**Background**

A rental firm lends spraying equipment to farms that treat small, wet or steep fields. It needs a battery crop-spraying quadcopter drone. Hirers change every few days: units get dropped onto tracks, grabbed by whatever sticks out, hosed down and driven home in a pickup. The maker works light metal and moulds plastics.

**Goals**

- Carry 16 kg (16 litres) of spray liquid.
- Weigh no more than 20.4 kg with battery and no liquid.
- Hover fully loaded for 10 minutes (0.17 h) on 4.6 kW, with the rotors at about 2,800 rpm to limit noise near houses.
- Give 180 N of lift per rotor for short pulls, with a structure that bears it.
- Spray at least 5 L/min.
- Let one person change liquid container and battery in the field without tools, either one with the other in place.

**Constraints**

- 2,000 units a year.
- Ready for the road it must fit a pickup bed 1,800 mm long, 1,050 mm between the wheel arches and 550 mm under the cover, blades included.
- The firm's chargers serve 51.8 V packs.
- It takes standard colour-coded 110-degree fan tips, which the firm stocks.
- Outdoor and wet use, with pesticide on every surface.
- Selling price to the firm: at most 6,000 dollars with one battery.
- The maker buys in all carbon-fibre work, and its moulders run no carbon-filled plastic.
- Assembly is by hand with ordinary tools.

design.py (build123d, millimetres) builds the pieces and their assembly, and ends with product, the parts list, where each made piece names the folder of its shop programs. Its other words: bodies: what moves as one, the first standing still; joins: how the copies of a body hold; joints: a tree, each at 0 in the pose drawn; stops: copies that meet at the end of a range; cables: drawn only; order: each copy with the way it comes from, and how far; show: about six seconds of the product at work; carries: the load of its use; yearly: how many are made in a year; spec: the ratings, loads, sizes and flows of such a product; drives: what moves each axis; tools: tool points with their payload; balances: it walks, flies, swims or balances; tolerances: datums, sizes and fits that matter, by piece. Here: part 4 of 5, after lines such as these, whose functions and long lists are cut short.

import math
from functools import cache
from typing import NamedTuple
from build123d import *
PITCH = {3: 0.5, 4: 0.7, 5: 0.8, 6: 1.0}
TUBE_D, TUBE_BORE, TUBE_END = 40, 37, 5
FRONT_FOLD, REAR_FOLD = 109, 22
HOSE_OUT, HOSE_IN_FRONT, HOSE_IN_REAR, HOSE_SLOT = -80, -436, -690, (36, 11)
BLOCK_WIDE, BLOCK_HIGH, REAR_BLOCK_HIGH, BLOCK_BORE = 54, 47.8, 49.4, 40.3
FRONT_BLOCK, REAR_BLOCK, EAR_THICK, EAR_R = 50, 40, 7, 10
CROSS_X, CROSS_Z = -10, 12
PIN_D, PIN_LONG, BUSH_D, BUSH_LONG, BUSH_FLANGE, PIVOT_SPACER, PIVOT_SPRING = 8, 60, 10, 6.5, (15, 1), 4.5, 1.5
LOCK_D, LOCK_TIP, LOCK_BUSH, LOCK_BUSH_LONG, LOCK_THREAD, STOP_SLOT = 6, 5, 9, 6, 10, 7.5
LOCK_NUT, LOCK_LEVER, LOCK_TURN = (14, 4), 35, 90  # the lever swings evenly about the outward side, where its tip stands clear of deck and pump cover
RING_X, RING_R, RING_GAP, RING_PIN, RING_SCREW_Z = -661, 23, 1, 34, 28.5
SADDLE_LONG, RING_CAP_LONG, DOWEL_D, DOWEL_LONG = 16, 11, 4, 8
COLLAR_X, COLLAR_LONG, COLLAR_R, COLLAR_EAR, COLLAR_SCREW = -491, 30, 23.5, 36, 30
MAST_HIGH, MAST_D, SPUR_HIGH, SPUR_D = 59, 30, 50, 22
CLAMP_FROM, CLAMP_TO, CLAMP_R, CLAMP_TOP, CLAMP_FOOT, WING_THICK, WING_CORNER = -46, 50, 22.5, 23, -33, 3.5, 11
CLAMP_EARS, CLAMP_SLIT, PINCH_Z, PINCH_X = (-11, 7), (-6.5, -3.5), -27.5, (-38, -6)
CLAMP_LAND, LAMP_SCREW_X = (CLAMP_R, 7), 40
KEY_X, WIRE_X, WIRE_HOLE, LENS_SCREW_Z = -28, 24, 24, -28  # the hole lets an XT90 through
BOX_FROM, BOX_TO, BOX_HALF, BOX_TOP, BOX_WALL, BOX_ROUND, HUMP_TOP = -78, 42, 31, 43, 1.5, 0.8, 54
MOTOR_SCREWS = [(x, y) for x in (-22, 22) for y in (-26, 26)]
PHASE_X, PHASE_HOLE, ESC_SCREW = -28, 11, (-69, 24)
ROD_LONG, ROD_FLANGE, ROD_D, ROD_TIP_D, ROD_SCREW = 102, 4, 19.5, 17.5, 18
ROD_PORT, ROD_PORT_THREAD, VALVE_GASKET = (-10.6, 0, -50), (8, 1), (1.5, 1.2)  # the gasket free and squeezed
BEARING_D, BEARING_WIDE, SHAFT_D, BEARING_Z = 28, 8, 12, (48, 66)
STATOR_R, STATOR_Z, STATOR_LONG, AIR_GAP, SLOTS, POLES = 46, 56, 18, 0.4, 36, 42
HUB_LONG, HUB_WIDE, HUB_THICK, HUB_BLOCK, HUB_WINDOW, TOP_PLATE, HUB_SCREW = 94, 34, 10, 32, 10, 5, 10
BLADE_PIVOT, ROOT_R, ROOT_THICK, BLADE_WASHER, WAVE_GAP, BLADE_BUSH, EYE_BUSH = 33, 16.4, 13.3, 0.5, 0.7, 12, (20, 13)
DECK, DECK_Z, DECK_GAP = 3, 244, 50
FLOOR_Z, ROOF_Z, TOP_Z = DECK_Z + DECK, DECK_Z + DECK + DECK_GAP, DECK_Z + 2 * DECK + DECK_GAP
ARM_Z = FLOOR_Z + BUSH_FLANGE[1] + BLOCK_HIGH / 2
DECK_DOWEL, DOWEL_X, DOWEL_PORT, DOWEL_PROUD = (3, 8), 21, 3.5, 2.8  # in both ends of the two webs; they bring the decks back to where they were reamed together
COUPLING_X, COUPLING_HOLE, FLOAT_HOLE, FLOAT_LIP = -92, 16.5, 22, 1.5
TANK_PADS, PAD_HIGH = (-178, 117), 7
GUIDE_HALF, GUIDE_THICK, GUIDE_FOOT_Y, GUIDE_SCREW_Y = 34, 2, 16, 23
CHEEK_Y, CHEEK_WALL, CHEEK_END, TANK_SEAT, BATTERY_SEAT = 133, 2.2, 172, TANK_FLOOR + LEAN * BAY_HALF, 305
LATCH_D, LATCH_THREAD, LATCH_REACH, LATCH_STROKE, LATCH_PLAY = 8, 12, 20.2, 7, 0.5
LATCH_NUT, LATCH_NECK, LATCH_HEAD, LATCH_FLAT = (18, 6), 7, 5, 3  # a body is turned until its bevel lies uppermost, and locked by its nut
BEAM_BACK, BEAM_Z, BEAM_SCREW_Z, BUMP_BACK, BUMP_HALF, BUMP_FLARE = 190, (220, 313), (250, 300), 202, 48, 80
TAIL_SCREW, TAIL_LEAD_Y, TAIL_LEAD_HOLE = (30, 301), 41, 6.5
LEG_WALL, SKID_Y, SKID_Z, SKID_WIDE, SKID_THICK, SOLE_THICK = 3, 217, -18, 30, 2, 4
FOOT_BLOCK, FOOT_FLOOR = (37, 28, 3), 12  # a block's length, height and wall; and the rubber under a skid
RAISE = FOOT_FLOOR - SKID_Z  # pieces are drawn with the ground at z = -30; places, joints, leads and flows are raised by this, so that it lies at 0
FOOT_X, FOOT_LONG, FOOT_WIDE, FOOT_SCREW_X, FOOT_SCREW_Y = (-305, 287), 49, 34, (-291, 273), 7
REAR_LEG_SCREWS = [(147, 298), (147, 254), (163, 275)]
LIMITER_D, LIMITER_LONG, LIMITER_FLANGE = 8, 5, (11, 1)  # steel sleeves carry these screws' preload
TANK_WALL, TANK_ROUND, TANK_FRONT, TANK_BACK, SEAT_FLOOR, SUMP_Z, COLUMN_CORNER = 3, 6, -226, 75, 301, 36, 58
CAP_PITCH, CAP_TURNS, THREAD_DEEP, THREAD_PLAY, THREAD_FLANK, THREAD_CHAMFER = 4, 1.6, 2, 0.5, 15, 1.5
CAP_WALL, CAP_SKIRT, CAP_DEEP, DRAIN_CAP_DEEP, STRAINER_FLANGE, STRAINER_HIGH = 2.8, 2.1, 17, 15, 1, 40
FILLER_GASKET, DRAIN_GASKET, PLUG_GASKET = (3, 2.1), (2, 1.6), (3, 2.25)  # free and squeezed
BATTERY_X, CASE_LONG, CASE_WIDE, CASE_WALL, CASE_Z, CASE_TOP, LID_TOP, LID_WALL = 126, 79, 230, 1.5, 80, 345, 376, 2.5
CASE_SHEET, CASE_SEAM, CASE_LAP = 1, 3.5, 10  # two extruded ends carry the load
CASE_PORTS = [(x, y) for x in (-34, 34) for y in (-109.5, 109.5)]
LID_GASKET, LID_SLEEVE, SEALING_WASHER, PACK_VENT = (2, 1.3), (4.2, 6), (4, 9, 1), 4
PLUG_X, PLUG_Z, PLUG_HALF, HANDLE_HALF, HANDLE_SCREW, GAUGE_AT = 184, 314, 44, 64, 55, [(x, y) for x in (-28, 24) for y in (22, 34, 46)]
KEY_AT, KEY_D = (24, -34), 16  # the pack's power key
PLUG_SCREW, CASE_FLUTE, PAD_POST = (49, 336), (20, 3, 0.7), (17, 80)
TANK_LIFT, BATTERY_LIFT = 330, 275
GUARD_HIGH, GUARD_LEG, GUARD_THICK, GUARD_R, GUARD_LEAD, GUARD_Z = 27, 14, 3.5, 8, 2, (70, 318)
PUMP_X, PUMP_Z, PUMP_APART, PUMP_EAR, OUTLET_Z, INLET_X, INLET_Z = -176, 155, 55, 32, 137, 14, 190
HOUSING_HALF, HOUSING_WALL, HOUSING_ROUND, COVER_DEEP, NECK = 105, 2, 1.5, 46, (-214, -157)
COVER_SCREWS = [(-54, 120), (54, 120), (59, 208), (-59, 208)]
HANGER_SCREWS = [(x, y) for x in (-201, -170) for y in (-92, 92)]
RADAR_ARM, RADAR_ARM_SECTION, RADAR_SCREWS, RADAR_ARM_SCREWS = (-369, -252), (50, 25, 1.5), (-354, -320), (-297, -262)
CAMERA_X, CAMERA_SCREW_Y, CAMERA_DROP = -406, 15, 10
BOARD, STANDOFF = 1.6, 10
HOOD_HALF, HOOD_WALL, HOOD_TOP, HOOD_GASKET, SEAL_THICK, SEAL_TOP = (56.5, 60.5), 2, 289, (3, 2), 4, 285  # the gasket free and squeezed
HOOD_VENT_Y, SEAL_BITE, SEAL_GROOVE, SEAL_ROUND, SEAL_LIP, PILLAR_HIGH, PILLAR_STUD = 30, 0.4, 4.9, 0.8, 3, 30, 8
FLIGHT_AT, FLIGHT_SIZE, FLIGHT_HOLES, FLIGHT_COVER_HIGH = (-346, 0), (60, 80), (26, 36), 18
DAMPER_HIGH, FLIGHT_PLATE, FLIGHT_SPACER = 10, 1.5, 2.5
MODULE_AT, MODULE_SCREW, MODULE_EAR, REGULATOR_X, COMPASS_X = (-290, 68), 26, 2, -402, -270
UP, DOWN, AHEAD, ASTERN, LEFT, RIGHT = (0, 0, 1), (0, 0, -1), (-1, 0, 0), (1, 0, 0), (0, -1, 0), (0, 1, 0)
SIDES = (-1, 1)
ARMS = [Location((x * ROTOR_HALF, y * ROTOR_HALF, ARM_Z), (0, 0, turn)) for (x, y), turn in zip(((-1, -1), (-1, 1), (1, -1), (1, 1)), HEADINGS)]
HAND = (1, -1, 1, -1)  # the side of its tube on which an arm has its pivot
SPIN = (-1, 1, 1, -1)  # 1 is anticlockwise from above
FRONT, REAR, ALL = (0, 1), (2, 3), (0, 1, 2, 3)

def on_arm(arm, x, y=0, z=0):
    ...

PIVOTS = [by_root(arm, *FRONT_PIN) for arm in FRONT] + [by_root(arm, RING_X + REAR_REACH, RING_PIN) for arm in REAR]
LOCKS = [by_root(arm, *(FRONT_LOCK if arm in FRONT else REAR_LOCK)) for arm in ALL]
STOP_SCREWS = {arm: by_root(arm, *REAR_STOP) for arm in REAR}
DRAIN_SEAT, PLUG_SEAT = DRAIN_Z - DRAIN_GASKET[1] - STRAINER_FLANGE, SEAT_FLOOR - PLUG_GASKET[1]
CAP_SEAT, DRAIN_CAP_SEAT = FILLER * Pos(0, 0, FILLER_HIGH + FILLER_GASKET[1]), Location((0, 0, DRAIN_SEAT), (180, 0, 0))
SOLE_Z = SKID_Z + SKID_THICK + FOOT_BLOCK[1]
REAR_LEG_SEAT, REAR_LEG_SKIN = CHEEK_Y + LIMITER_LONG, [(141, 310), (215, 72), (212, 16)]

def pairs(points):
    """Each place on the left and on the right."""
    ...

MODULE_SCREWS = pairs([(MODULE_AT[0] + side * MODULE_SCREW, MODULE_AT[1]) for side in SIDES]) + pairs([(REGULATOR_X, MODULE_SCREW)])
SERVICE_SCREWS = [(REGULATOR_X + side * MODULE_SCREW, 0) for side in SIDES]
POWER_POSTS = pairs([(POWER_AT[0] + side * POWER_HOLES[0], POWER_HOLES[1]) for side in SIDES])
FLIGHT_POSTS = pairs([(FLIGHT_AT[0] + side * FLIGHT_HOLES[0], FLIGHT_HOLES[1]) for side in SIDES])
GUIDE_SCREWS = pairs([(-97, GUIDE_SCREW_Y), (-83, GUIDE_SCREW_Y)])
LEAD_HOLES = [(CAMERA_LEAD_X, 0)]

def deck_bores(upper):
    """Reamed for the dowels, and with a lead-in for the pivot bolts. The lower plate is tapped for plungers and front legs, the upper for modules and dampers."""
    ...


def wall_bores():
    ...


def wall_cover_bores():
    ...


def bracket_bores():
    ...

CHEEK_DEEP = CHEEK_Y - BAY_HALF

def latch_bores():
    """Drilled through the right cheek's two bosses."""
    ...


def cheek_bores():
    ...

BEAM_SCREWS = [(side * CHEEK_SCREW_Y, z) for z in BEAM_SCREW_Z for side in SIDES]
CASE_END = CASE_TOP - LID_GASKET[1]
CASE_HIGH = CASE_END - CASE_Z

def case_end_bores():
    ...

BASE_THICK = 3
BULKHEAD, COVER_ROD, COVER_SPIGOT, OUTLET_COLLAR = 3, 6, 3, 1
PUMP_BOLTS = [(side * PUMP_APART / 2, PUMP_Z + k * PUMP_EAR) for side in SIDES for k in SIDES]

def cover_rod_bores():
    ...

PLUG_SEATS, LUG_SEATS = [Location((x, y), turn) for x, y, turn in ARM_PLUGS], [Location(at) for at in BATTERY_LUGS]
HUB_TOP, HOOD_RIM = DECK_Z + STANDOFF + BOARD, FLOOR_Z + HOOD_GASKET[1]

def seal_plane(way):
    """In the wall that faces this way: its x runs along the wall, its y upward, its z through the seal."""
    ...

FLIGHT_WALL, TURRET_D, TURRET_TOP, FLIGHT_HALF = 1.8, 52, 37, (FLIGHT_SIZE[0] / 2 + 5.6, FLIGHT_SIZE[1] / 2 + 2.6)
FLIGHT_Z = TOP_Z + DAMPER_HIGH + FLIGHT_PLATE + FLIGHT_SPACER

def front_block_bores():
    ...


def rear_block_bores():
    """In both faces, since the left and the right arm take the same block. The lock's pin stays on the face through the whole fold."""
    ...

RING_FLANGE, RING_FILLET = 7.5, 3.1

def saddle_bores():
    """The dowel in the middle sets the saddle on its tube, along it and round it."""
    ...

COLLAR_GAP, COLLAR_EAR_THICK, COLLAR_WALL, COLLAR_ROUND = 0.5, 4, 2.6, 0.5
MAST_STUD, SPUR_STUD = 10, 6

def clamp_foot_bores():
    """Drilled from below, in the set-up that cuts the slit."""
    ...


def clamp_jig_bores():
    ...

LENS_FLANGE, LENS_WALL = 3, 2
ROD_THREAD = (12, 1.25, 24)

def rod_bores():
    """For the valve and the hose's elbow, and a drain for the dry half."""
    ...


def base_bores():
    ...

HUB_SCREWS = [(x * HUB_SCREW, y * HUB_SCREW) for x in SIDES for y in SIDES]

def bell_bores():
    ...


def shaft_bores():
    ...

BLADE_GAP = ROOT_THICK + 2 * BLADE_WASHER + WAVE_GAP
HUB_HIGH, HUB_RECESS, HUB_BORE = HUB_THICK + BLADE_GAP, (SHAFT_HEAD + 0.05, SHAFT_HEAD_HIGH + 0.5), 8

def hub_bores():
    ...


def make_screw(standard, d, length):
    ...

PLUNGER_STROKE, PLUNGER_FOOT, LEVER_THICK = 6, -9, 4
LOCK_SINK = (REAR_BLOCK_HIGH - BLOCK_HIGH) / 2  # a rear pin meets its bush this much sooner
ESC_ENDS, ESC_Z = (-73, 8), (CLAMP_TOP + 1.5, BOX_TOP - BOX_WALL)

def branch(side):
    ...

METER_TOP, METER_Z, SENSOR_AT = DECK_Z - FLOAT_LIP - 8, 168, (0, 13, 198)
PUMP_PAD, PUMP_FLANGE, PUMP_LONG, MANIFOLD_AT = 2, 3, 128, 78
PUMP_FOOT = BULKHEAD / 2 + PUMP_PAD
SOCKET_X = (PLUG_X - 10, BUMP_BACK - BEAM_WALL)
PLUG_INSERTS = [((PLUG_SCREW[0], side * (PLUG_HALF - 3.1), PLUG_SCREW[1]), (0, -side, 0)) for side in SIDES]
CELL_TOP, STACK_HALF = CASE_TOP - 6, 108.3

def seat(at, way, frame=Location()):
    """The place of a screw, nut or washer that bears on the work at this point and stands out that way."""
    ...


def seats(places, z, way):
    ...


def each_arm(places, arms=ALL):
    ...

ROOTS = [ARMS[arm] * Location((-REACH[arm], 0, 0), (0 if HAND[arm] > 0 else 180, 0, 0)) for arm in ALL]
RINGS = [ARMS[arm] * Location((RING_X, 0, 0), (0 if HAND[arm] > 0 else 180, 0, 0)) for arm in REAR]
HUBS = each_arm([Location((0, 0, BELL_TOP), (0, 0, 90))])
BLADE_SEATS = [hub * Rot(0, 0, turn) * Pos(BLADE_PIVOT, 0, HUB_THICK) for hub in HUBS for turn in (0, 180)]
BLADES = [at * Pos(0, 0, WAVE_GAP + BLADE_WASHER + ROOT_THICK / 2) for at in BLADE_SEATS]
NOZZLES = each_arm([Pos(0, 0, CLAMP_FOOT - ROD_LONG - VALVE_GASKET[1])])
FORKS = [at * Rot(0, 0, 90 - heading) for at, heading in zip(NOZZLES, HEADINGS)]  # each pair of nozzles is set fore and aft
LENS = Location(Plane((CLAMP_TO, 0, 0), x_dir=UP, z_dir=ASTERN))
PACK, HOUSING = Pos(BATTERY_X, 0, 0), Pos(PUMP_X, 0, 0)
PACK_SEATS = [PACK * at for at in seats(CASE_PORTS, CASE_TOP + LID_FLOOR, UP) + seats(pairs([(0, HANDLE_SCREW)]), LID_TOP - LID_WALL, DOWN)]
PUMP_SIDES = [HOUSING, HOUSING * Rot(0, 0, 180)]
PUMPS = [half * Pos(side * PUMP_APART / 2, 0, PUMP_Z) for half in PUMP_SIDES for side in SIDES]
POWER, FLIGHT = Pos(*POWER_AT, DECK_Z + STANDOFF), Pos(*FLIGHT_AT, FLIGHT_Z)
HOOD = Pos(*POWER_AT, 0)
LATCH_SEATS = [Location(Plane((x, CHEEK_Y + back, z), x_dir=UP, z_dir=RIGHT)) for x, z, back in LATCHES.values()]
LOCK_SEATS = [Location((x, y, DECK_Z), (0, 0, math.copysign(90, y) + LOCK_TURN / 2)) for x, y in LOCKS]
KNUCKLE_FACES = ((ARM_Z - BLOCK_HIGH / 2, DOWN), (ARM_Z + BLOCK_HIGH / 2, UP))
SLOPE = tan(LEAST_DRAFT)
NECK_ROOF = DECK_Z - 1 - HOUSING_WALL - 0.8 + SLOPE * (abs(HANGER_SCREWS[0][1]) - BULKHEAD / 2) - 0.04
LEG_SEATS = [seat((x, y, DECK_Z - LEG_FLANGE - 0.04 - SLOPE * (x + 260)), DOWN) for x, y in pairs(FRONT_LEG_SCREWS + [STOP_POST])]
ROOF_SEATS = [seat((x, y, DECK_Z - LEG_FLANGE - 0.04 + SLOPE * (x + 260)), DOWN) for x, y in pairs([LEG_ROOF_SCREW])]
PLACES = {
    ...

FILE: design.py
    "Beam screw": [seat((CHEEK_END + 4, y, z), ASTERN) for y, z in BEAM_SCREWS],
    "Tail screw": [seat((BUMP_BACK + 6, side * TAIL_SCREW[0], TAIL_SCREW[1]), ASTERN) for side in SIDES],
    "Left front leg": [Location()], "Right front leg": [Location()], "Left rear leg": [Location()], "Right rear leg": [Location()],
    "Front leg washer": LEG_SEATS + ROOF_SEATS,
    "Leg roof screw, thread lock": [at * Pos(0, 0, 0.8) for at in ROOF_SEATS],
    "Front leg screw": [at * Pos(0, 0, 0.8) for at in LEG_SEATS],
    "Rear leg sleeve": [seat((x, side * REAR_LEG_SEAT, z), (0, side, 0)) for side in SIDES for x, z in REAR_LEG_SCREWS],
    "Rear leg screw": [seat((x, side * (REAR_LEG_SEAT + LIMITER_FLANGE[1]), z), (0, side, 0)) for side in SIDES for x, z in REAR_LEG_SCREWS],
    "Skid": [Pos(0, side * SKID_Y, SKID_Z) for side in SIDES],
    "Foot block": [Location((FOOT_X[end], side * SKID_Y, SKID_Z + SKID_THICK), (0, 0, 180 * end)) for end in (0, 1) for side in SIDES],
    "Foot pad": [Location((FOOT_X[end], side * SKID_Y, SKID_Z - FOOT_FLOOR), (0, 0, 180 * end)) for end in (0, 1) for side in SIDES],
    "Foot screw": [seat((FOOT_SCREW_X[end], side * (SKID_Y + k * FOOT_SCREW_Y), SOLE_Z + SOLE_THICK + 0.04 - end * k * FOOT_SCREW_Y * SLOPE), UP) for end in (0, 1) for side in SIDES for k in SIDES],
    "Foot nut": [seat((x, side * (SKID_Y + k * FOOT_SCREW_Y), SKID_Z), DOWN) for x in FOOT_SCREW_X for side in SIDES for k in SIDES],
    "Pivot bolt": seats(PIVOTS, TOP_Z, UP),
    "Pivot spacer": seats(PIVOTS, DECK_Z, DOWN),
    "Pivot spring washer": seats(PIVOTS, DECK_Z - PIVOT_SPACER, DOWN),
    "Pivot nut": seats(PIVOTS, DECK_Z - PIVOT_SPACER - PIVOT_SPRING, DOWN),
    "Pivot bush": [seat((*at, z), way) for at in PIVOTS for z, way in KNUCKLE_FACES],
    "Lock body": LOCK_SEATS,
    "Lock nut": seats(LOCKS, DECK_Z, DOWN),
    "Lock pin": [at * Pos(0, 0, -LOCK_SINK * (arm in REAR)) for arm, at in enumerate(LOCK_SEATS)],
    "Lock bush": [Pos(*at, ARM_Z - (BLOCK_HIGH if arm in FRONT else REAR_BLOCK_HIGH) / 2) for arm, at in enumerate(LOCKS)],
    "Stop screw": seats(STOP_SCREWS.values(), ARM_Z + REAR_BLOCK_HIGH / 2, UP),
    "Front root block": ROOTS[:2],
    "Rear root block": ROOTS[2:],
    "Cross bolt": [seat((CROSS_X, side * BLOCK_WIDE / 2, z), (0, side, 0), root) for root, side in zip(ROOTS, (1, 1, -1, -1)) for z in (-CROSS_Z, CROSS_Z)],
    "Front arm tube": ARMS[:2],
    "Rear arm tube": ARMS[2:],
    "Pivot saddle": RINGS,
    "Saddle dowel": [seat((0, TUBE_BORE / 2 - 1.5, 0), RIGHT, ring) for ring in RINGS],
    "Tube liner": [seat((1 - (FRONT_BLOCK if arm in FRONT else REAR_BLOCK), 0, 0), AHEAD, ROOTS[arm]) for arm in ALL],
    "Hose grommet": [ARMS[arm] * Pos(x, 0) for arm in ALL for x in (HOSE_IN_FRONT if arm in FRONT else HOSE_IN_REAR, HOSE_OUT)],
    "Ring cap": [ring * Rot(180, 0, 0) for ring in RINGS],
    "Ring screw": [seat((0, -RING_GAP / 2 - RING_FLANGE, side * RING_SCREW_Z), LEFT, ring) for ring in RINGS for side in SIDES],
    "Upper collar": each_arm([Pos(COLLAR_X, 0, 0)], REAR),
    "Lower collar": each_arm([Location((COLLAR_X, 0, 0), (180, 0, 0))], REAR),
    "Collar screw": each_arm([seat((COLLAR_X, side * COLLAR_SCREW, COLLAR_GAP + COLLAR_EAR_THICK), UP) for side in SIDES], REAR),
    "Collar nut": each_arm([seat((COLLAR_X, side * COLLAR_SCREW, -COLLAR_GAP - COLLAR_EAR_THICK), DOWN) for side in SIDES], REAR),
    "Positioning antenna": each_arm([seat((COLLAR_X, 0, MAST_HIGH), UP)], REAR),
    "Mast nut": each_arm([seat((COLLAR_X, 0, MAST_HIGH - 1.3 * COLLAR_WALL), DOWN)], REAR),
    "Radio antenna": each_arm([seat((COLLAR_X, 0, -SPUR_HIGH), DOWN)], REAR),
    "Rod nut": each_arm([seat((COLLAR_X, 0, 1.3 * COLLAR_WALL - SPUR_HIGH), UP)], REAR),
    "Tube clamp": ARMS, "Controller box": ARMS, "Speed controller": ARMS, "Motor base": ARMS, "Motor stator": ARMS, "Motor shaft": ARMS,
    "Motor bell": each_arm([Rot(0, 0, 90)]),
    "Magnet ring": ARMS,
    "Controller screw": each_arm(seats(pairs([ESC_SCREW]), BOX_TOP, UP)),
    "Pinch screw": each_arm([seat((x, CLAMP_EARS[0], PINCH_Z), LEFT) for x in PINCH_X]),
    "Key screw, thread lock": each_arm([seat((KEY_X, 1.5, CLAMP_FOOT + 1), DOWN)]),
    "Motor screw, thread lock": each_arm(seats(MOTOR_SCREWS, CLAMP_TOP - WING_THICK, DOWN)),
    "Bearing outer ring": each_arm([Pos(0, 0, z) for z in BEARING_Z]),
    "Bearing inner ring": each_arm([Pos(0, 0, z) for z in BEARING_Z]),
    "Outer spacer": each_arm([Pos(0, 0, BEARING_Z[0] + BEARING_WIDE)]),
    "Inner spacer": each_arm([Pos(0, 0, BEARING_Z[0] + BEARING_WIDE)]),
    "End washer": each_arm([seat((0, 0, BEARING_Z[0]), DOWN)]),
    "End screw, thread lock": each_arm([seat((0, 0, BEARING_Z[0] - 1.2), DOWN)]),
    "Propeller hub": HUBS,
    "Hub plate": [hub * Pos(0, 0, HUB_HIGH) for hub in HUBS],
    "Hub screw, thread lock": [hub * at for hub in HUBS for at in seats(HUB_SCREWS, HUB_HIGH + TOP_PLATE, UP)],
    "Blade bolt, thread lock": [at * Pos(0, 0, BLADE_GAP + TOP_PLATE) for at in BLADE_SEATS],
    "Blade bush": BLADE_SEATS,
    "Eye bush": [at * Pos(0, 0, -EYE_BUSH[1] / 2) for at in BLADES],
    "Blade wave washer": BLADE_SEATS,
    "Blade washer": [at * Pos(0, 0, z) for at in BLADE_SEATS for z in (WAVE_GAP, BLADE_GAP - BLADE_WASHER)],
    "Anticlockwise blade": [at for k, at in enumerate(BLADES) if SPIN[k // 2] > 0],
    "Clockwise blade": [at for k, at in enumerate(BLADES) if SPIN[k // 2] < 0],
    "Lamp lens": each_arm([LENS]),
    "Lamp board": each_arm([LENS]),
    "Lens screw": each_arm([seat((CLAMP_TO + LENS_FLANGE, 1.5, LENS_SCREW_Z), ASTERN)]),
    "Lamp screw": each_arm([seat((LAMP_SCREW_X, side * CLAMP_LAND[0], 0), (0, side, 0)) for side in SIDES]),
    "Drop rod": each_arm([Pos(0, 0, CLAMP_FOOT)]),
    "Rod screw": each_arm(seats([(side * ROD_SCREW, 1.5) for side in SIDES], CLAMP_FOOT - ROD_FLANGE, DOWN)),
    "Hose elbow": each_arm([Pos(0, 0, CLAMP_FOOT) * Pos(ROD_PORT)]),
    "Drip valve": NOZZLES, "Valve gasket": NOZZLES,
    "Twin head": FORKS,
    "Nozzle cap": [at * branch(side) for at in FORKS for side in SIDES],
    "Fan tip": [at * branch(side) for at in FORKS for side in SIDES],
    "Tank": [Location()],
    "Filler cap": [CAP_SEAT],
    "Vent valve": [CAP_SEAT],
    "Filler gasket": [CAP_SEAT * Pos(0, 0, -FILLER_GASKET[0])],
    "Drain cap": [DRAIN_CAP_SEAT],
    "Strainer": [Pos(0, 0, DRAIN_SEAT)],
    "Drain gasket": [Pos(0, 0, DRAIN_SEAT + STRAINER_FLANGE)],
    "Tank plug": [Pos(COUPLING_X, 0, PLUG_SEAT)],
    "Plug gasket": [Pos(COUPLING_X, 0, PLUG_SEAT)],
    "Plug nut": [Pos(COUPLING_X, 0, SEAT_FLOOR + TANK_WALL + 0.25)],
    "Tank socket": [Pos(COUPLING_X, 0, 0)],
    "Socket grommet": [Pos(COUPLING_X, 0, DECK_Z)],
    "Socket nut": [seat((COUPLING_X, 0, DECK_Z - FLOAT_LIP), DOWN)],
    "Flow meter": [Pos(COUPLING_X, 0, 0)],
    "Left tank guide": [Location()], "Right tank guide": [Location()],
    "Guide screw": seats(GUIDE_SCREWS, FLOOR_Z, UP),
    "Guide nut": seats(GUIDE_SCREWS, DECK_Z - GUIDE_THICK, DOWN),
    "Level sensor": [seat(SENSOR_AT, RIGHT, Pos(COUPLING_X, 0, 0))],
    "Pump housing": [HOUSING],
    "Hanger screw": seats(HANGER_SCREWS, FLOOR_Z, UP),
    "Hanger nut": seats(HANGER_SCREWS, NECK_ROOF, DOWN),
    "Pump": PUMPS, "Pump rotor": PUMPS,
    "Pump mount": [seat((x, side * BULKHEAD / 2, z), (0, side, 0), HOUSING) for side in SIDES for x, z in PUMP_BOLTS],
    "Pump bolt": [seat((x, -PUMP_FOOT - PUMP_FLANGE, z), LEFT, HOUSING) for x, z in PUMP_BOLTS],
    "Pump nut": [seat((x, PUMP_FOOT + PUMP_FLANGE, z), RIGHT, HOUSING) for x, z in PUMP_BOLTS],
    "Manifold": [Location((PUMP_X - side * INLET_X, side * MANIFOLD_AT, INLET_Z), (90 + 90 * side, 0, 0)) for side in SIDES],
    "Cover rod": [HOUSING * Pos(x, 0, z) for x, z in COVER_SCREWS],
    "Pump cover": [half * Pos(0, -HOUSING_HALF, 0) for half in PUMP_SIDES],
    "Cover screw": [seat((x, -HOUSING_HALF, z), LEFT, half) for half in PUMP_SIDES for x, z in COVER_SCREWS],
    "Outlet elbow": [at * Pos(0, -PUMP_LONG - 20, OUTLET_Z - PUMP_Z) for at in PUMPS],
    "Radar arm": [Pos(0, 0, DECK_Z)],
    "Terrain radar": [Pos(0, 0, DECK_Z - RADAR_ARM_SECTION[1])],
    "Radar screw": seats([(x, 0) for x in RADAR_SCREWS], DECK_Z - RADAR_ARM_SECTION[1] + RADAR_ARM_SECTION[2], UP),
    "Radar arm screw": seats([(x, 0) for x in RADAR_ARM_SCREWS], DECK_Z - RADAR_ARM_SECTION[2], DOWN),
    "Nose camera": [Pos(CAMERA_X, 0, DECK_Z - CAMERA_DROP)],
    "Camera spacer": seats(pairs([(CAMERA_X, CAMERA_SCREW_Y)]), DECK_Z, DOWN),
    "Camera screw": seats(pairs([(CAMERA_X, CAMERA_SCREW_Y)]), FLOOR_Z, UP),
    "Power board": [POWER],
    "Power hood": [HOOD],
    "Hood gasket": [HOOD * Pos(0, 0, FLOOR_Z)],
    "Front lead seal": [HOOD * Location(seal_plane(180))],
    "Rear lead seal": [HOOD * Location(seal_plane(0))],
    "Side lead seal": [HOOD * Location(seal_plane(way)) for way in (-90, 90)],
    "Hood vent": [HOOD * Pos(0, HOOD_VENT_Y, HOOD_TOP)],

    "Hood washer": seats(POWER_POSTS, HOOD_TOP, UP),
    "Board pillar": seats(POWER_POSTS, HUB_TOP, UP),
    "Hood screw": seats(POWER_POSTS, HOOD_TOP + 0.5, UP),
    "Arm plug": [POWER * Pos(0, 0, BOARD) * at for at in PLUG_SEATS],
    "Battery lug": [POWER * Pos(0, 0, BOARD) * at for at in LUG_SEATS],
    "Flight board": [FLIGHT],
    "Flight cover": [FLIGHT * Pos(0, 0, BOARD)],
    "Static vent": [FLIGHT * Pos(0, 0, BOARD + TURRET_TOP)],
    "Flight cover screw": seats(FLIGHT_POSTS, FLIGHT_Z + BOARD + 2.4, UP),
    "Flight damper": seats(FLIGHT_POSTS, TOP_Z, UP),
    "Flight plate": [Pos(*FLIGHT_AT, TOP_Z + DAMPER_HIGH)],
    "Flight spacer": seats(FLIGHT_POSTS, FLIGHT_Z - FLIGHT_SPACER, UP),
    "Radio": [Pos(MODULE_AT[0], -MODULE_AT[1], TOP_Z)],
    "Positioning receiver": [Pos(*MODULE_AT, TOP_Z)],
    "Regulator": [Location((REGULATOR_X, 0, TOP_Z), (0, 0, 90))],
    "Service regulator": [Location((REGULATOR_X, 0, ROOF_Z), (180, 0, 0))],
    "Module screw": seats(MODULE_SCREWS, TOP_Z + MODULE_EAR, UP) + seats(SERVICE_SCREWS, ROOF_Z - MODULE_EAR, DOWN),
    "Compass": [Pos(COMPASS_X, 0, TOP_Z)],
    "Compass screw": [seat((COMPASS_X, 0, ROOF_Z), DOWN)],
    "Case end": [PACK * Pos(0, 0, CASE_Z), PACK * Location((0, 0, CASE_END), (180, 0, 0))],
    "Case side": [PACK * Location(Plane((side * (CASE_LONG / 2 - CASE_SHEET), 0, CASE_Z + CASE_HIGH / 2), x_dir=RIGHT, z_dir=(side, 0, 0))) for side in SIDES],
    "Battery lid": [PACK], "Cell stack": [PACK], "Battery manager": [PACK], "Battery plug": [PACK],
    "Battery base": [PACK * Pos(0, 0, CASE_Z - BASE_THICK)],
    "Base screw, thread lock": [PACK * at for at in seats(CASE_PORTS, CASE_Z - BASE_THICK, DOWN)],
    "Lid sleeve": [PACK * at for at in seats(CASE_PORTS, CASE_END, UP)],
    "Sealing washer": PACK_SEATS,
    "Lid screw": [at * Pos(0, 0, SEALING_WASHER[2]) for at in PACK_SEATS[:4]],
    "Pack vent": [PACK * Pos(0, 0, LID_TOP)],
    "Battery handle": [PACK * Pos(0, 0, LID_TOP)],
    "Lid gasket": [PACK * Pos(0, 0, CASE_END)],
    "Power key": [PACK * Pos(*KEY_AT, LID_TOP)],
    "Side pad": [PACK * Location(Plane((side * 34, 0, CASE_Z + 127.5), x_dir=RIGHT, z_dir=(side, 0, 0))) for side in SIDES],
    "End pad": [PACK * Location(Plane((7, side * STACK_HALF, CASE_Z + 127.5), x_dir=ASTERN, z_dir=(0, side, 0))) for side in SIDES],
    "Top pad": [PACK * Pos(*at, CELL_TOP) for at in pairs([PAD_POST])],
    "Plug screw": [seat((PLUG_SCREW[0], side * (PLUG_HALF - (CASE_TOP - PLUG_SCREW[1] - 2.8) * SLOPE), PLUG_SCREW[1]), (0, side, 0), PACK) for side in SIDES],
    "Handle screw": [at * Pos(0, 0, SEALING_WASHER[2]) for at in PACK_SEATS[4:]],
    "Corner guard": [PACK * Location((x * CASE_LONG / 2, y * CASE_WIDE / 2, z), (0, 0, turn)) for z in GUARD_Z for x, y, turn in ((1, 1, 0), (-1, 1, 90), (-1, -1, 180), (1, -1, 270))],
}

PLACES = {name: [Pos(0, 0, RAISE) * at for at in places] for name, places in PLACES.items()}

# Each screw's standard, thread and length. Those without thread lock in their name have a nylon patch, or a nut with a nylon insert.
SCREWS = {
    "Lower deck screw, thread lock": ("ISO7380", 4, 10), "Upper deck screw, thread lock": ("ISO7380", 4, 10), "Guide screw": ("ISO7380", 4, 12), "Lens screw": ("ISO7380", 4, 10), "Canopy screw": ("ISO7380", 4, 10),
    "Compass screw": ("ISO7380", 4, 10), "Base screw, thread lock": ("ISO7380", 4, 10), "Handle screw": ("ISO7380", 4, 10), "Radar screw": ("ISO7380", 4, 8), "Radar arm screw": ("ISO7380", 4, 8), "Bracket screw": ("ISO7380", 4, 12), "Foot screw": ("ISO7380", 4, 40),
    "Beam screw": ("ISO4762", 4, 12), "Front leg screw": ("ISO4762", 4, 14), "Leg roof screw, thread lock": ("ISO7380", 4, 8), "Rear leg screw": ("ISO4762", 4, 14), "Ring screw": ("ISO4762", 4, 16), "Rod screw": ("ISO4762", 4, 12),
    "Hanger screw": ("ISO4762", 4, 12), "Lid screw": ("ISO4762", 4, 14), "Tail screw": ("ISO4762", 4, 16), "Pinch screw": ("ISO4762", 4, 16), "Collar screw": ("ISO4762", 4, 16),
    "Camera screw": ("ISO4762", 4, 20), "Pump bolt": ("ISO4762", 4, 20), "Motor screw, thread lock": ("ISO4762", 4, 30), "Stop screw": ("ISO4762", 4, 8), "Cross bolt": ("ISO4762", 4, 50),
    "Key screw, thread lock": ("ISO4026", 4, 14), "End screw, thread lock": ("ISO7380", 5, 10), "Hub screw, thread lock": ("ISO10642", 4, 35), "Blade bolt, thread lock": ("ISO10642", 6, 30),
    "Hood screw": ("ISO4762", 3, 10), "Flight cover screw": ("ISO7380", 3, 12), "Module screw": ("ISO7380", 3, 6), "Cover screw": ("ISO7380", 3, 10),
    "Side cover screw": ("ISO7380", 3, 6), "Lamp screw": ("ISO7380", 3, 6), "Controller screw": ("ISO7380", 3, 6), "Plug screw": ("ISO7380", 3, 8),
}


def placed(name, piece=None):
    piece = piece or make_screw(*SCREWS[name])
    return [at * piece for at in PLACES[name]]


# ---------------------------------------------------------------- pieces

def threads(bores):
    return [{"male": False, "d": b.tap, "pitch": b.pitch, "from": list(b.at), "to": list(Vector(b.at) + Vector(b.along) * b.tap_depth)} for b in bores if b.tap]


def thread(male, d, pitch, start, end):
    return {"male": male, "d": d, "pitch": pitch, "from": list(start), "to": list(end)}


def mirrored_bores(bores):
    flip = lambda v: (v[0], -v[1], v[2])
    return [b._replace(at=flip(b.at), along=flip(b.along)) for b in bores]


def made(folder, material, finish, bores=()):
    listed = threads(bores)
    return {"folder": folder, "material": material, "finish": finish} | ({"threads": listed} if listed else {})


def unit(name, material, finish, grams=None, *listed):
    return {"bought": name, "material": material, "finish": finish} | ({"grams": grams} if grams else {}) | ({"threads": list(listed)} if listed else {})


ALLOY, STRONG, PROFILE, CASTING, NYLON = "aluminium 6061-T6", "aluminium 7075-T6", "aluminium 6063-T6", "aluminium A380", "PA6-GF30"
ANODISED, POWDER, DARK, BLACK, WHITE, BLUE, PALE = "#2c2c2e anodised aluminium", "#333335 paint", "#38383a plastic", "#1e1e20 plastic", "#f2f2f2 plastic", "#2f9fe6 plastic", "#d6d4d0 plastic"
STAINLESS, RUBBER = "stainless steel 304", "black rubber"
MOTOR = "frameless outrunner motor 9218, 100 rpm/V, 4.2 N m rated, 9 N m peak, sensorless field-oriented"
PUMP = "diaphragm pump on a brushless motor 52 V 30 W with controller, 2 L/min at 5 bar, FKM valves, bypass valve that opens at 6 bar"
PLUNGER = "screw-in cam-action index plunger M10 x 0.75 with side lever and lock nut, hardened 6 mm taper pin, 20 N"
LATCH = "screw-in spring latch M12 x 1, keyed and bevelled 8 mm bolt, pull knob, 8 N"
SPONGE = "self-adhesive closed-cell EPDM sponge pad"
NOZZLE = "twin fan nozzle set 110-015 with drip-stop diaphragm valve"  # eight tips pass 6.1 L/min at 5 bar; size 02 in the same caps, 8
COUPLING = "self-closing dry-break coupling DN8"
VENT = "self-adhesive membrane vent 12 mm on a polyester carrier"
TIE = "cable tie 3.6 mm on a self-adhesive base"
TUBE = "roll-wrapped carbon fibre tube 40 x 37, cut and drilled"


def hole(at, way, d, deep, pitch=None):
    return thread(False, d, pitch or PITCH[d], at, Vector(at) + Vector(way) * deep)


PIECES = {name: {"bought": f"{standard} M{d}x{length}", "material": STAINLESS} for name, (standard, d, length) in SCREWS.items()}
PIECES |= {name: {"bought": "ISO10511 M4", "material": STAINLESS} for name in ("Foot nut", "Collar nut", "Guide nut", "Hanger nut", "Pump nut")}
PIECES |= {
    "Lower deck": made("lower_deck", STRONG, ANODISED, deck_bores(False)),
    "Upper deck": made("upper_deck", STRONG, ANODISED, deck_bores(True)),
    "Deck wall": made("deck_wall", PROFILE, ANODISED, wall_bores() + wall_cover_bores()),
    "Side cover": made("side_cover", "aluminium 5052-H32", ANODISED),
    "Canopy bracket": made("canopy_bracket", PROFILE, ANODISED, bracket_bores()),
    "Canopy": made("canopy", "ASA", BLUE),
    "Left cheek": made("left_cheek", CASTING, POWDER, cheek_bores()),
    "Right cheek": made("right_cheek", CASTING, POWDER, mirrored_bores(cheek_bores()) + latch_bores()),
    "Tail beam": made("tail_beam", NYLON, DARK),
    "Divider": made("divider", ALLOY, ANODISED),
    "Left front leg": made("left_front_leg", NYLON, DARK),
    "Right front leg": made("right_front_leg", NYLON, DARK),
    "Left rear leg": made("left_rear_leg", NYLON, DARK),
    "Right rear leg": made("right_rear_leg", NYLON, DARK),
    "Skid": made("skid", ALLOY, "#6a6a6c anodised aluminium"),
    "Foot block": made("foot_block", PROFILE, ANODISED),
    "Foot pad": made("foot_pad", "rubber EPDM", RUBBER),
    "Front root block": made("front_root_block", ALLOY, ANODISED, front_block_bores()),
    "Rear root block": made("rear_root_block", ALLOY, ANODISED, rear_block_bores()),
    "Pivot saddle": made("pivot_saddle", STRONG, ANODISED, saddle_bores()),
    "Ring cap": made("ring_cap", ALLOY, ANODISED),
    "Upper collar": made("upper_collar", NYLON, DARK),
    "Lower collar": made("lower_collar", NYLON, DARK),
    "Tube clamp": made("tube_clamp", ALLOY, ANODISED, clamp_foot_bores() + clamp_jig_bores()),
    "Controller box": made("controller_box", CASTING, POWDER),
    "Motor base": made("motor_base", CASTING, POWDER, base_bores()),
    "Motor bell": made("motor_bell", CASTING, POWDER, bell_bores()),
    "Motor shaft": made("motor_shaft", "stainless steel 303", "stainless steel", shaft_bores()),
    "Inner spacer": made("inner_spacer", ALLOY, "aluminium"),
    "Outer spacer": made("outer_spacer", ALLOY, "aluminium"),
    "Propeller hub": made("propeller_hub", ALLOY, ANODISED, hub_bores()),
    "Hub plate": made("hub_plate", ALLOY, ANODISED),
    "Anticlockwise blade": made("anticlockwise_blade", NYLON, "#48484a plastic"),
    "Clockwise blade": made("clockwise_blade", NYLON, "#48484a plastic"),
    "Lamp lens": made("lamp_lens", "PC", "clear"),
    "Drop rod": made("drop_rod", NYLON, DARK, rod_bores()),
    "Tank": made("tank", "HDPE", WHITE),
    "Filler cap": made("filler_cap", "PP", WHITE),
    "Drain cap": made("drain_cap", "PP", "#b4b4b4 plastic"),
    "Left tank guide": made("left_tank_guide", "aluminium 5052-H32", "#c4c4c6 anodised aluminium"),
    "Right tank guide": made("right_tank_guide", "aluminium 5052-H32", "#c4c4c6 anodised aluminium"),
    "Cover rod": made("cover_rod", ALLOY, "aluminium", cover_rod_bores()),
    "Pump housing": made("pump_housing", "ASA", BLACK),
    "Pump cover": made("pump_cover", "ASA", BLACK),
    "Radar arm": made("radar_arm", PROFILE, ANODISED),
    "Power board": made("power_board", "FR4", "green"),
    "Flight board": made("flight_board", "FR4", "green"),
    "Flight cover": made("flight_cover", "PC-ABS", BLACK),
    "Flight plate": made("flight_plate", STAINLESS, "stainless steel"),
    "Power hood": made("power_hood", "PC-ABS V0", BLACK),
    "Hood gasket": made("hood_gasket", "foam", RUBBER),
    "Front lead seal": made("front_lead_seal", "foam", RUBBER),
    "Rear lead seal": made("rear_lead_seal", "foam", RUBBER),
    "Side lead seal": made("side_lead_seal", "foam", RUBBER),
    "Lid gasket": made("lid_gasket", "foam", RUBBER),  # closed-cell EPDM sponge
    "Case end": made("case_end", PROFILE, "#b9b5b0 anodised aluminium", case_end_bores()),
    "Case side": made("case_side", "aluminium 5052-H32", "#b9b5b0 anodised aluminium"),
    "Battery base": made("battery_base", "aluminium 5052-H32", "#b9b5b0 anodised aluminium"),
    "Battery lid": made("battery_lid", "PC-ABS V0", PALE),
    "Corner guard": made("corner_guard", "rubber EPDM", RUBBER),

    "Deck post": unit("round spacer M4 x 50, tapped both ends", ALLOY, ANODISED, None, hole((0, 0, 0), UP, 4, 14), hole((0, 0, DECK_GAP), DOWN, 4, 14)),
    "Clinch nut": {"bought": "CLINCH M4"},  # this and the standoff are of the hardened kind that 7075 needs
    "Standoff": {"bought": f"STANDOFF M3x{STANDOFF}"},
    "Tank pad": {"bought": f"FOOT 20x{PAD_HIGH}"},
    "Front leg washer": {"bought": "ISO7089 M4", "material": STAINLESS},
    "Pivot bolt": unit("shoulder screw ISO 7379 8 x 60, M6", STAINLESS, "stainless steel", None, thread(True, 6, 1, (0, 0, -PIN_LONG), (0, 0, -PIN_LONG - 11))),
    "Pivot nut": {"bought": "ISO7040 M6", "material": STAINLESS},
    "Pivot bush": unit("bronze-backed PTFE flanged bush 8 x 10 x 7.5, flange 15 x 1", "phosphor bronze", "bronze"),
    "Pivot spacer": unit("spacer ring 8.2 x 14 x 4.5", STAINLESS, "stainless steel"),
    "Pivot spring washer": unit("conical spring washer DIN 6796 M6", "stainless spring steel 301", "stainless steel"),
    "Lock body": unit(PLUNGER, STAINLESS, "stainless steel", None, thread(True, LOCK_THREAD, 0.75, (0, 0, -LOCK_NUT[1] - 1), (0, 0, DECK - 0.1))),
    "Lock nut": unit("thin lock nut M10 x 0.75, 14 across flats", STAINLESS, "stainless steel", None, hole((0, 0, 0), UP, LOCK_THREAD, LOCK_NUT[1], 0.75)),
    "Lock bush": unit("hardened taper bush 6 x 9 x 6 for an index pin", "stainless steel 420", "stainless steel"),
    "Latch body": unit(LATCH, STAINLESS, "blackened steel", None, thread(True, LATCH_THREAD, 1, (0, 0, LATCH_NECK), (0, 0, -CHEEK_DEEP))),
    "Latch bolt": unit(LATCH, "stainless steel 420", "blackened steel"),
    "Latch nut": {"bought": f"ISO4035 M{LATCH_THREAD}x1", "material": STAINLESS},
    "Deck dowel": {"bought": "ISO8734 {}x{}".format(*DECK_DOWEL), "material": "stainless steel 420"},
    "Hose grommet": unit("oval grommet for a 36 x 11 slot in a 1.5 mm wall", "rubber EPDM", RUBBER),
    "Saddle dowel": {"bought": f"ISO8734 {DOWEL_D}x{DOWEL_LONG}", "material": "stainless steel 420"},
    "Tube liner": unit("snap bushing for a 37 mm bore", "PA6", BLACK),
    "Rear leg sleeve": unit("flanged compression limiter 4.3 x 8 x 5", STAINLESS, "stainless steel"),
    "Socket grommet": unit("soft grommet 16 x 22 for 3 mm sheet", "rubber EPDM", RUBBER),
    "Hood washer": unit("sealing washer 3.1 x 7 x 0.5", "PA6", WHITE),
    "Hood vent": unit(VENT, "PET", WHITE),
    "Static vent": unit(VENT, "PET", WHITE),
    "Pack vent": unit(VENT, "PET", WHITE),
    "Lid sleeve": unit("compression limiter 4.2 x 6 x 5.3", STAINLESS, "stainless steel"),
    "Sealing washer": unit("bonded sealing washer M4, 9 x 1, with an EPDM face", STAINLESS, "stainless steel"),
    "Board pillar": unit("hexagon spacer M3 x 30, male and female", "brass C360", "nickel", None, thread(True, 3, 0.5, (0, 0, 0), (0, 0, -PILLAR_STUD)), hole((0, 0, PILLAR_HIGH), DOWN, 3, 8)),
    "Flight damper": unit("silicone gel bobbin mount M3, 10 x 10, male and female steel inserts, 0.5 N/mm", "silicone", "#3070b0 rubber", 2, thread(True, 3, 0.5, (0, 0, 0), (0, 0, -DECK)), hole((0, 0, DAMPER_HIGH), DOWN, 3, 5)),
    "Flight spacer": unit("spacer sleeve 3.2 x 6 x 2.5", ALLOY, "aluminium"),
    "Side pad": unit(f"{SPONGE} 190 x 235 x 5", "foam", RUBBER),
    "End pad": unit(f"{SPONGE} 36 x 235 x 7", "foam", RUBBER),
    "Top pad": unit(f"{SPONGE} 20 x 30 x 10", "foam", RUBBER),
    "Power key": unit("sealed self-adhesive membrane key 16 mm with lead, on, off and stop button", "PET", PALE, 1),
    "Valve gasket": unit("flat gasket 12 x 17 x 1.5", "rubber FKM", RUBBER),
    "Hose elbow": unit("push-in swivel elbow 45 degrees, M8 x 1 with thread seal, collet for 8 mm hose, 10 bar", "acetal (POM)", DARK, 6, thread(True, *ROD_PORT_THREAD, (0, 0, 0), (6, 0, 0))),
    "Lock pin": unit(PLUNGER, "stainless steel 420", "stainless steel"),
    "Mast nut": {"bought": "ISO4035 M10x0.75", "material": STAINLESS},
    "Rod nut": {"bought": "ISO4035 M6", "material": STAINLESS},
    "Plug nut": unit("bulkhead nut M16 x 1.5", "acetal (POM)", BLACK, None, hole((0, 0, 0), UP, 16, 8, 1.5)),
    "Socket nut": unit("bulkhead nut M16 x 1.5", "acetal (POM)", BLACK, None, hole((0, 0, 0), UP, 16, 8, 1.5)),
    "Bearing outer ring": {"bought": "BEARING 6001", "grams": 14},
    "Bearing inner ring": {"bought": "BEARING 6001", "grams": 8},
    "End washer": unit("large washer ISO 7093 M5", STAINLESS, "stainless steel"),
    "Blade bush": unit("spacer sleeve 6.2 x 12 x 15", STAINLESS, "stainless steel"),
    "Eye bush": unit("fabric laminate plain bush 12 x 20 x 13", "phenolic laminate", BLACK),
    "Blade washer": unit("thrust washer 12.2 x 30 x 0.5", "acetal (POM)", BLACK),
    "Blade wave washer": unit("wave spring washer 12.4 x 20 x 0.3", "stainless spring steel 301", "stainless steel"),
    "Camera spacer": unit("spacer sleeve 4.3 x 10 x 10", ALLOY, ANODISED),
    "Grommet": unit("slit cable grommet for an 8 mm hole in 3 mm sheet", "rubber EPDM", RUBBER),
    "Lead bush": unit("cable bushing for a 16 mm hole in 3 mm sheet", "PA6", BLACK),
    "Slot grommet": unit("oval cable grommet for a 36 x 17 slot in 3 mm sheet", "rubber EPDM", RUBBER),
    "Deck tie": unit(TIE, "PA6", BLACK),
    "Cheek tie": unit(TIE, "PA6", BLACK),
    "Beam tie": unit(TIE, "PA6", BLACK),
    "Canopy washer": unit("rubber washer 4.2 x 10 x 2", "rubber EPDM", RUBBER),
    "Pump mount": unit("rubber washer 4.3 x 12 x 2", "rubber EPDM", RUBBER),
    "Filler gasket": unit("closed-cell FKM sponge gasket 88 x 107 x 3", "foam", "#808080 rubber"),
    "Drain gasket": unit("flat gasket 29 x 36 x 2", "rubber FKM", RUBBER),
    "Plug gasket": unit("flat gasket 16 x 24 x 3", "rubber FKM", RUBBER),
    "Vent valve": unit("umbrella vent valve for a 4 mm hole", "silicone", WHITE),
    "Strainer": unit("suction strainer, 50 mesh, with flange and barb", "PP", "#c8c8c8 plastic", 9),
    "Front arm tube": unit(TUBE + ", 551 long", "carbon fibre", "#2a2a2c plastic", 152),
    "Rear arm tube": unit(TUBE + ", 798 long", "carbon fibre", "#2a2a2c plastic", 222),
    "Motor stator": unit(MOTOR, "copper", "copper", 400),
    "Magnet ring": unit(MOTOR, "steel", "#333335 paint", 190),
    "Speed controller": unit("potted field-oriented speed controller, 14S 60 V, 40 A lasting, 120 A peak, pulse input and CAN", "aluminium", BLACK, 105, *[hole((*at, ESC_Z[1]), DOWN, 3, 6) for at in pairs([ESC_SCREW])]),
    "Lamp board": unit("LED navigation lamp module 12 V 2 W", "FR4", WHITE, 5),
    "Tail lamp": unit("LED status lamp 12 V 2 W", "PC", "#b02a3a plastic", 18),
    "Positioning antenna": unit("helical RTK antenna", "ASA", DARK, 22, thread(True, MAST_STUD, 0.75, (0, 0, 0), (0, 0, -11))),
    "Radio antenna": unit("2.4 GHz rod antenna", "ASA", DARK, 11, thread(True, SPUR_STUD, 1, (0, 0, 0), (0, 0, -9))),
    "Drip valve": unit(NOZZLE, "acetal (POM)", DARK, 28, thread(True, *ROD_THREAD[:2], (0, 0, 0), (0, 0, ROD_THREAD[2]))),
    "Twin head": unit(NOZZLE, "acetal (POM)", DARK, 20),
    "Nozzle cap": unit(NOZZLE, "acetal (POM)", BLUE, 6),
    "Fan tip": unit(NOZZLE, "acetal (POM)", "#58b060 plastic", 1.5),
    "Tank plug": unit(COUPLING + ", plug", "acetal (POM)", DARK, 22, thread(True, 16, 1.5, (0, 0, 0), (0, 0, 14))),
    "Tank socket": unit(COUPLING + ", socket", "acetal (POM)", DARK, 16, thread(True, 16, 1.5, (0, 0, DECK_Z), (0, 0, METER_TOP - 10))),
    "Flow meter": unit("turbine flow meter 0.5 to 10 L/min, 5 to 24 V, with tee outlet and sensor port", "acetal (POM)", BLACK, 35, hole((0, 0, METER_TOP - 1), DOWN, 16, 10, 1.5), hole(SENSOR_AT, LEFT, 8, 9, 1)),
    "Level sensor": unit("optical liquid sensor M8 x 1 with thread seal, 5 to 24 V", "PPSU", BLACK, 4, thread(True, 8, 1, (0, 0, 0), (0, 0, -8.5))),
    "Pump": unit(PUMP, "PA6-GF30", BLACK, 170),
    "Pump rotor": unit(PUMP, "stainless steel 420", "stainless steel", 50),
    "Manifold": unit("push-fit double branch 10 to 8 mm", "acetal (POM)", BLACK, 14),
    "Outlet elbow": unit("push-fit stem elbow 10 to 8 mm", "acetal (POM)", BLACK, 6),
    "Terrain radar": unit("24 GHz terrain radar 12 V 2 W, CAN", "ASA", BLACK, 75, *[hole((x, 0, 0), DOWN, 4, 10) for x in RADAR_SCREWS]),
    "Nose camera": unit("forward camera with two lamps 12 V 6 W", "ASA", BLACK, 110, *[hole((0, side * CAMERA_SCREW_Y, 0), DOWN, 4, 10) for side in SIDES]),
    "Radio": unit("2.4 GHz control and video link 12 V 4 W", "aluminium", BLACK, 45),
    "Positioning receiver": unit("dual-antenna RTK receiver 5 V 1 W", "aluminium", BLACK, 35),
    "Regulator": unit("step-down regulator, 18 to 100 V in, 12 V 2 A out", "aluminium", BLACK, 30),
    "Service regulator": unit("step-down regulator, 18 to 100 V in, 12 V 5 A out", "aluminium", BLACK, 30),
    "Compass": unit("compass and satellite receiver on a stalk, 5 V, CAN", "ASA", BLACK, 30, hole((0, 0, 0), UP, 4, 9)),
    "Arm plug": unit("right-angle XT90 plug and socket, 45 A lasting, 90 A peak", "PA6", "#e8b818 plastic", 14),
    "Battery lug": unit("M6 power terminal with ring lug, 180 A lasting, 400 A peak", "copper", "tin", 18),
    "Battery socket": unit("anti-spark blade connector 150 A lasting, 400 A peak, with CAN pins, aircraft half", "PA6-GF30 V0", BLACK, 70, *[hole((SOCKET_X[1], side * TAIL_SCREW[0], TAIL_SCREW[1]), AHEAD, 4, 10) for side in SIDES]),
    "Battery plug": unit("anti-spark blade connector 150 A lasting, 400 A peak, with CAN pins, pack half with floating contacts, sealing lip and brass inserts", "PA6-GF30 V0", BLACK, 65, *[hole(at, way, 3, 7) for at, way in PLUG_INSERTS]),
    "Cell stack": unit("lithium-ion battery cell stack 14S 51.8 V 18.6 Ah 25C, 963 Wh, with thermistors", "lithium-ion cells", "#c0c4c8 plastic", 5345),
    "Battery manager": unit("battery management and protection board 14S, 150 A lasting, 400 A peak, with solid-state switch, fuse and charge lamps", "FR4", "#1c5c34 plastic", 160),
    "Battery handle": unit("pull-up strap handle 128 mm, with brass inserts", "PA6", BLACK, 22, *[hole((0, side * HANDLE_SCREW, 0), UP, 4, 7) for side in SIDES]),
}


# ---------------------------------------------------------------- bodies, joins and joints

ARM_NAMES = ("front left", "front right", "rear left", "rear right")


def every(*names):
    return [f"{name}-{k + 1}" for name in names for k in range(len(PLACES[name]))]


def share(name, index, of=4):
    """The copies of a piece that belong to one of so many like groups."""
    count = len(PLACES[name]) // of
    return every(name)[index * count:(index + 1) * count]


def shares(index, of, *names):
    return [copy for name in names for copy in share(name, index, of)]


def one(name, index=0):
    return f"{name}-{index + 1}"


def tube(arm):
    return one("Front arm tube" if arm in FRONT else "Rear arm tube", arm % 2)


def root_block(arm):
    return one("Front root block" if arm in FRONT else "Rear root block", arm % 2)


def blade(arm, k):
    return one("Anticlockwise blade" if SPIN[arm] > 0 else "Clockwise blade", 2 * (arm // 2) + k)


LEGS = every("Left front leg", "Right front leg", "Left rear leg", "Right rear leg")
BODIES = {"frame": every("Lower deck")}
JOINS = [[copy, "Lower deck-1", "press"] for copy in every("Clinch nut", "Standoff")]
JOINS += [[copy, "Lower deck-1" if k < len(LEAD_HOLES) else "Upper deck-1", "snap"] for k, copy in enumerate(every("Grommet"))]
JOINS += [[copy, "Lower deck-1", how] for name, how in (("Lead bush", "press"), ("Slot grommet", "snap"), ("Socket grommet", "snap"), ("Deck tie", "glue"), ("Hood gasket", "glue")) for copy in every(name)] + [[*pair, "glue"] for pair in zip(every("Cheek tie"), every("Left cheek", "Right cheek"))]
JOINS += [["Beam tie-1", "Tail beam-1", "glue"]] + [[copy, one("Deck wall", 2 + k // 2), "press"] for k, copy in enumerate(every("Deck dowel"))]
JOINS += [[copy, "Upper deck-1", "glue"] for copy in every("Tank pad")] + [[copy, LEGS[2 + k // 3], "press"] for k, copy in enumerate(every("Rear leg sleeve"))]
JOINS += [["Hood vent-1", "Power hood-1", "glue"], ["Static vent-1", "Flight cover-1", "glue"], ["Pack vent-1", "Battery lid-1", "glue"]] + [[copy, "Battery lid-1", "press"] for copy in every("Lid sleeve")]
JOINS += [[copy, "Cell stack-1", "glue"] for copy in every("Side pad", "End pad", "Top pad")] + [["Power key-1", "Battery lid-1", "glue"]]
JOINS += [[side, end, "glue"] for side in every("Case side") for end in every("Case end")] + [["Battery base-1", copy, "glue"] for copy in every("Case end", "Case side")]  # the base is bedded in sealant
JOINS += [[one("Foot pad", k), one("Skid", k % 2), "glue"] for k in range(4)] + [[one("Canopy washer", k), one("Canopy bracket", k), "glue"] for k in range(2)]
JOINS += [[copy, one("Pump", k), "press"] for k in ALL for copy in (one("Outlet elbow", k), one("Manifold", k // 2))]  # push-fit, held by a collet and sealed by an O-ring
JOINS += [[copy, "Power board-1", "solder"] for copy in every("Arm plug", "Battery lug")] + [[copy, one("Case end", k // 2 % 2), "glue"] for k, copy in enumerate(every("Corner guard"))]
JOINS += [["Vent valve-1", "Filler cap-1", "snap"], ["Filler gasket-1", "Filler cap-1", "press"], ["Cell stack-1", "Battery base-1", "glue"], ["Battery manager-1", "Cell stack-1", "glue"], ["Battery plug-1", "Battery lid-1", "glue"]]
JOINTS, STOPS, DRIVES = [], [], []
for arm, name in enumerate(ARM_NAMES):
    BODIES[f"{name} arm"] = [tube(arm), root_block(arm)] + shares(arm, 4, "Pivot bush", "Lock bush", "Tube liner", "Hose grommet", "Hose elbow", "Valve gasket", "Cross bolt", "Tube clamp", "Controller box", "Speed controller", "Controller screw", "Motor base", "Motor stator", "Pinch screw", "Key screw, thread lock", "Motor screw, thread lock",
                                                                  "Bearing outer ring", "Outer spacer", "Lamp lens", "Lamp board", "Lens screw", "Lamp screw", "Drop rod", "Rod screw", "Drip valve", "Twin head", "Nozzle cap", "Fan tip")
    BODIES[f"{name} rotor"] = shares(arm, 4, "Motor bell", "Magnet ring", "Motor shaft", "Bearing inner ring", "Inner spacer", "End washer", "End screw, thread lock", "Propeller hub", "Hub plate", "Hub screw, thread lock",
                                     "Blade bolt, thread lock", "Blade bush", "Blade wave washer", "Blade washer")
    BODIES[f"{name} lock"], BODIES[f"pump rotor {arm + 1}"] = [one("Lock pin", arm)], [one("Pump rotor", arm)]
    JOINS += [[tube(arm), root_block(arm), "glue"], [tube(arm), one("Tube clamp", arm), "clamp"]] + [[copy, one("Motor base", arm), "press"] for copy in share("Bearing outer ring", arm)]
    JOINS += [[one(a, arm), one(b, arm), how] for a, b, how in (("Speed controller", "Controller box", "glue"), ("Motor stator", "Motor base", "glue"), ("Magnet ring", "Motor bell", "glue"), ("Lamp board", "Lamp lens", "glue"))]
    knuckle = root_block(arm) if arm in FRONT else one("Pivot saddle", arm - 2)
    JOINS += [[copy, knuckle, "press"] for copy in share("Pivot bush", arm)] + [[copy, tube(arm), "snap"] for copy in share("Hose grommet", arm)]
    JOINS += [[one("Lock bush", arm), root_block(arm), "press"], [one("Tube liner", arm), tube(arm), "press"]]
    fold, first = {"name": f"{name} fold", "type": "hinge", "on": "frame", "moves": f"{name} arm", "at": [*PIVOTS[arm], ARM_Z], "axis": [0, 0, HAND[arm]]}, {f"{name} lock": LOCK_TURN}
    fold["holds_by"] = [one("Pivot bush", 2 * arm), "Lower deck-1"]  # open, the plunger locks it; folded, 3 N m of friction on the flanges, which the pivot nut sets
    if arm in REAR:
        BODIES[f"{name} arm"] += shares(arm - 2, 2, "Stop screw", "Pivot saddle", "Saddle dowel", "Ring cap", "Ring screw", "Upper collar", "Lower collar", "Collar screw", "Collar nut", "Positioning antenna", "Mast nut", "Radio antenna", "Rod nut")
        JOINS += [[tube(arm), one(piece, arm - 2), "clamp"] for piece in ("Pivot saddle", "Ring cap", "Upper collar", "Lower collar")] + [[one("Saddle dowel", arm - 2), knuckle, "press"]]
        fold |= {"range": [0, REAR_FOLD], "after": first | {f"{name} rotor": 90}}
        STOPS += [{"joint": fold["name"], "at": at, "between": [one("Stop screw", arm - 2), "Upper deck-1"]} for at in (0, REAR_FOLD)]
    else:
        behind = ARM_NAMES[arm + 2]
        fold |= {"range": [0, FRONT_FOLD], "after": first | {f"{name} rotor": 90, f"{behind} rotor": 90, f"{behind} lock": LOCK_TURN, f"{behind} fold": REAR_FOLD}}
        STOPS += [{"joint": fold["name"], "at": 0, "between": [root_block(arm), one("Deck post", arm)]}, {"joint": fold["name"], "at": FRONT_FOLD, "between": [root_block(arm), one("Deck wall", arm)]}]
    # A lock's pin is pulled only to start the fold. As the arm opens, the pin rides on the block, and its spring drives it home.
    JOINTS += [{"name": f"{name} lock", "type": "screw", "on": "frame", "moves": f"{name} lock", "at": [*LOCKS[arm], DECK_Z], "axis": DOWN, "pitch": PLUNGER_STROKE * 360 / LOCK_TURN, "range": [0, LOCK_TURN],
                "holds_by": [one("Lock pin", arm), one("Lock body", arm)]}, fold,
               {"name": f"{name} rotor", "type": "hinge", "on": f"{name} arm", "moves": f"{name} rotor", "at": list(on_arm(arm, 0, 0, STATOR_Z)), "axis": [0, 0, SPIN[arm]]},
               {"name": f"pump {arm + 1}", "type": "hinge", "on": "frame", "moves": f"pump rotor {arm + 1}", "at": list((PUMPS[arm] * Pos(0, -40, 0)).position), "axis": RIGHT}]
    DRIVES += [{"joint": f"{name} rotor", "by": [one("Motor stator", arm), one("Magnet ring", arm)], "rated": 4.2, "peak": 9, "speed": 4600 * 6, "brake": False},
               {"joint": f"pump {arm + 1}", "by": [one("Pump", arm), one("Pump rotor", arm)], "rated": 0.08, "peak": 0.2, "speed": 3000 * 6, "brake": False}]
    for k in range(2):
        BODIES[f"{name} blade {k + 1}"] = [blade(arm, k), one("Eye bush", 2 * arm + k)]
        JOINS.append([*BODIES[f"{name} blade {k + 1}"], "press"])
        JOINTS.append({"name": f"{name} blade {k + 1}", "type": "hinge", "on": f"{name} rotor", "moves": f"{name} blade {k + 1}", "at": list(BLADES[2 * arm + k].position), "axis": UP, "range": [-90, 90],
                       "holds_by": [one("Blade washer", 4 * arm + 2 * k + 1), blade(arm, k)]})
BODIES["filler cap"], BODIES["drain cap"] = every("Filler cap", "Vent valve", "Filler gasket"), every("Drain cap")
BODIES["tank"] = every("Tank", "Strainer", "Drain gasket", "Tank plug", "Plug gasket", "Plug nut")
BODIES["battery"] = every("Case end", "Case side", "Battery lid", "Cell stack", "Battery manager", "Battery plug", "Battery base", "Base screw, thread lock", "Lid screw", "Battery handle", "Handle screw", "Corner guard",
                          "Plug screw", "Lid gasket", "Lid sleeve", "Sealing washer", "Pack vent", "Power key", "Side pad", "End pad", "Top pad")
# Tank and battery each push a latch's bolt back as they drop in, and are held until its knob is pulled. Either lifts out with the other in place.
for k, (name, x, lift, catch) in enumerate((("tank", 0, TANK_LIFT, "Tank-1"), ("battery", BATTERY_X, BATTERY_LIFT, "Battery lid-1"))):
    BODIES[f"{name} latch"] = [one("Latch bolt", k)]
    JOINTS += [{"name": f"{name} latch", "type": "slide", "on": "frame", "moves": f"{name} latch", "at": list(LATCH_SEATS[k].position), "axis": RIGHT, "range": [0, LATCH_STROKE], "holds_by": [one("Latch bolt", k), one("Latch body", k)]},
               {"name": f"{name} lift", "type": "slide", "on": "frame", "moves": name, "at": [x, 0, ARM_Z], "axis": UP, "range": [0, lift], "comes_out": True, "after": {f"{name} latch": LATCH_STROKE}, "holds_by": [one("Latch bolt", k), catch]}]
# The drain gasket presses on its cap through the strainer's flange
for cap, at, pressed in (("filler cap", CAP_SEAT, ["Filler gasket-1", "Tank-1"]), ("drain cap", DRAIN_CAP_SEAT, ["Drain gasket-1", "Drain cap-1"])):
    JOINTS.append({"name": cap, "type": "screw", "on": "tank", "moves": cap, "at": list(at.position), "axis": list(Plane(at).z_dir), "pitch": CAP_PITCH, "range": [0, 720], "comes_out": True, "holds_by": pressed})

JOINTS[-1]["after"] = {"tank latch": LATCH_STROKE, "tank lift": TANK_LIFT}
for joint in JOINTS:
    joint["at"] = [*joint["at"][:2], joint["at"][2] + RAISE]


# ---------------------------------------------------------------- order of assembly

def put(copies, way, travel=60, frame=Location()):
    turned = (frame * Pos(*way)).position - frame.position
    return {"put": [copies] if isinstance(copies, str) else list(copies), "from": list(turned), "travel": travel}


def fit(copies, travel=None):
    """Screws, nuts and washers go in along their own axes; one step for each direction."""
    steps = {}
    for copy in copies:
        name, _, number = copy.rpartition("-")
        step = put(copy, UP, travel or (SCREWS[name][2] + 2 if name in SCREWS else 10), PLACES[name][int(number) - 1])
        steps.setdefault(tuple(round(v, 3) + 0.0 for v in step["from"]), step | {"put": []})["put"].append(copy)
    return list(steps.values())


def screw_on(cap, at):
    return put(cap, UP, CAP_DEEP + 3, at) | {"lead": CAP_PITCH, "at": list((Pos(0, 0, RAISE) * at).position)}


def group(name, first, *steps):
    return {"group": name, "steps": [{"put": [first] if isinstance(first, str) else first}, *steps]}
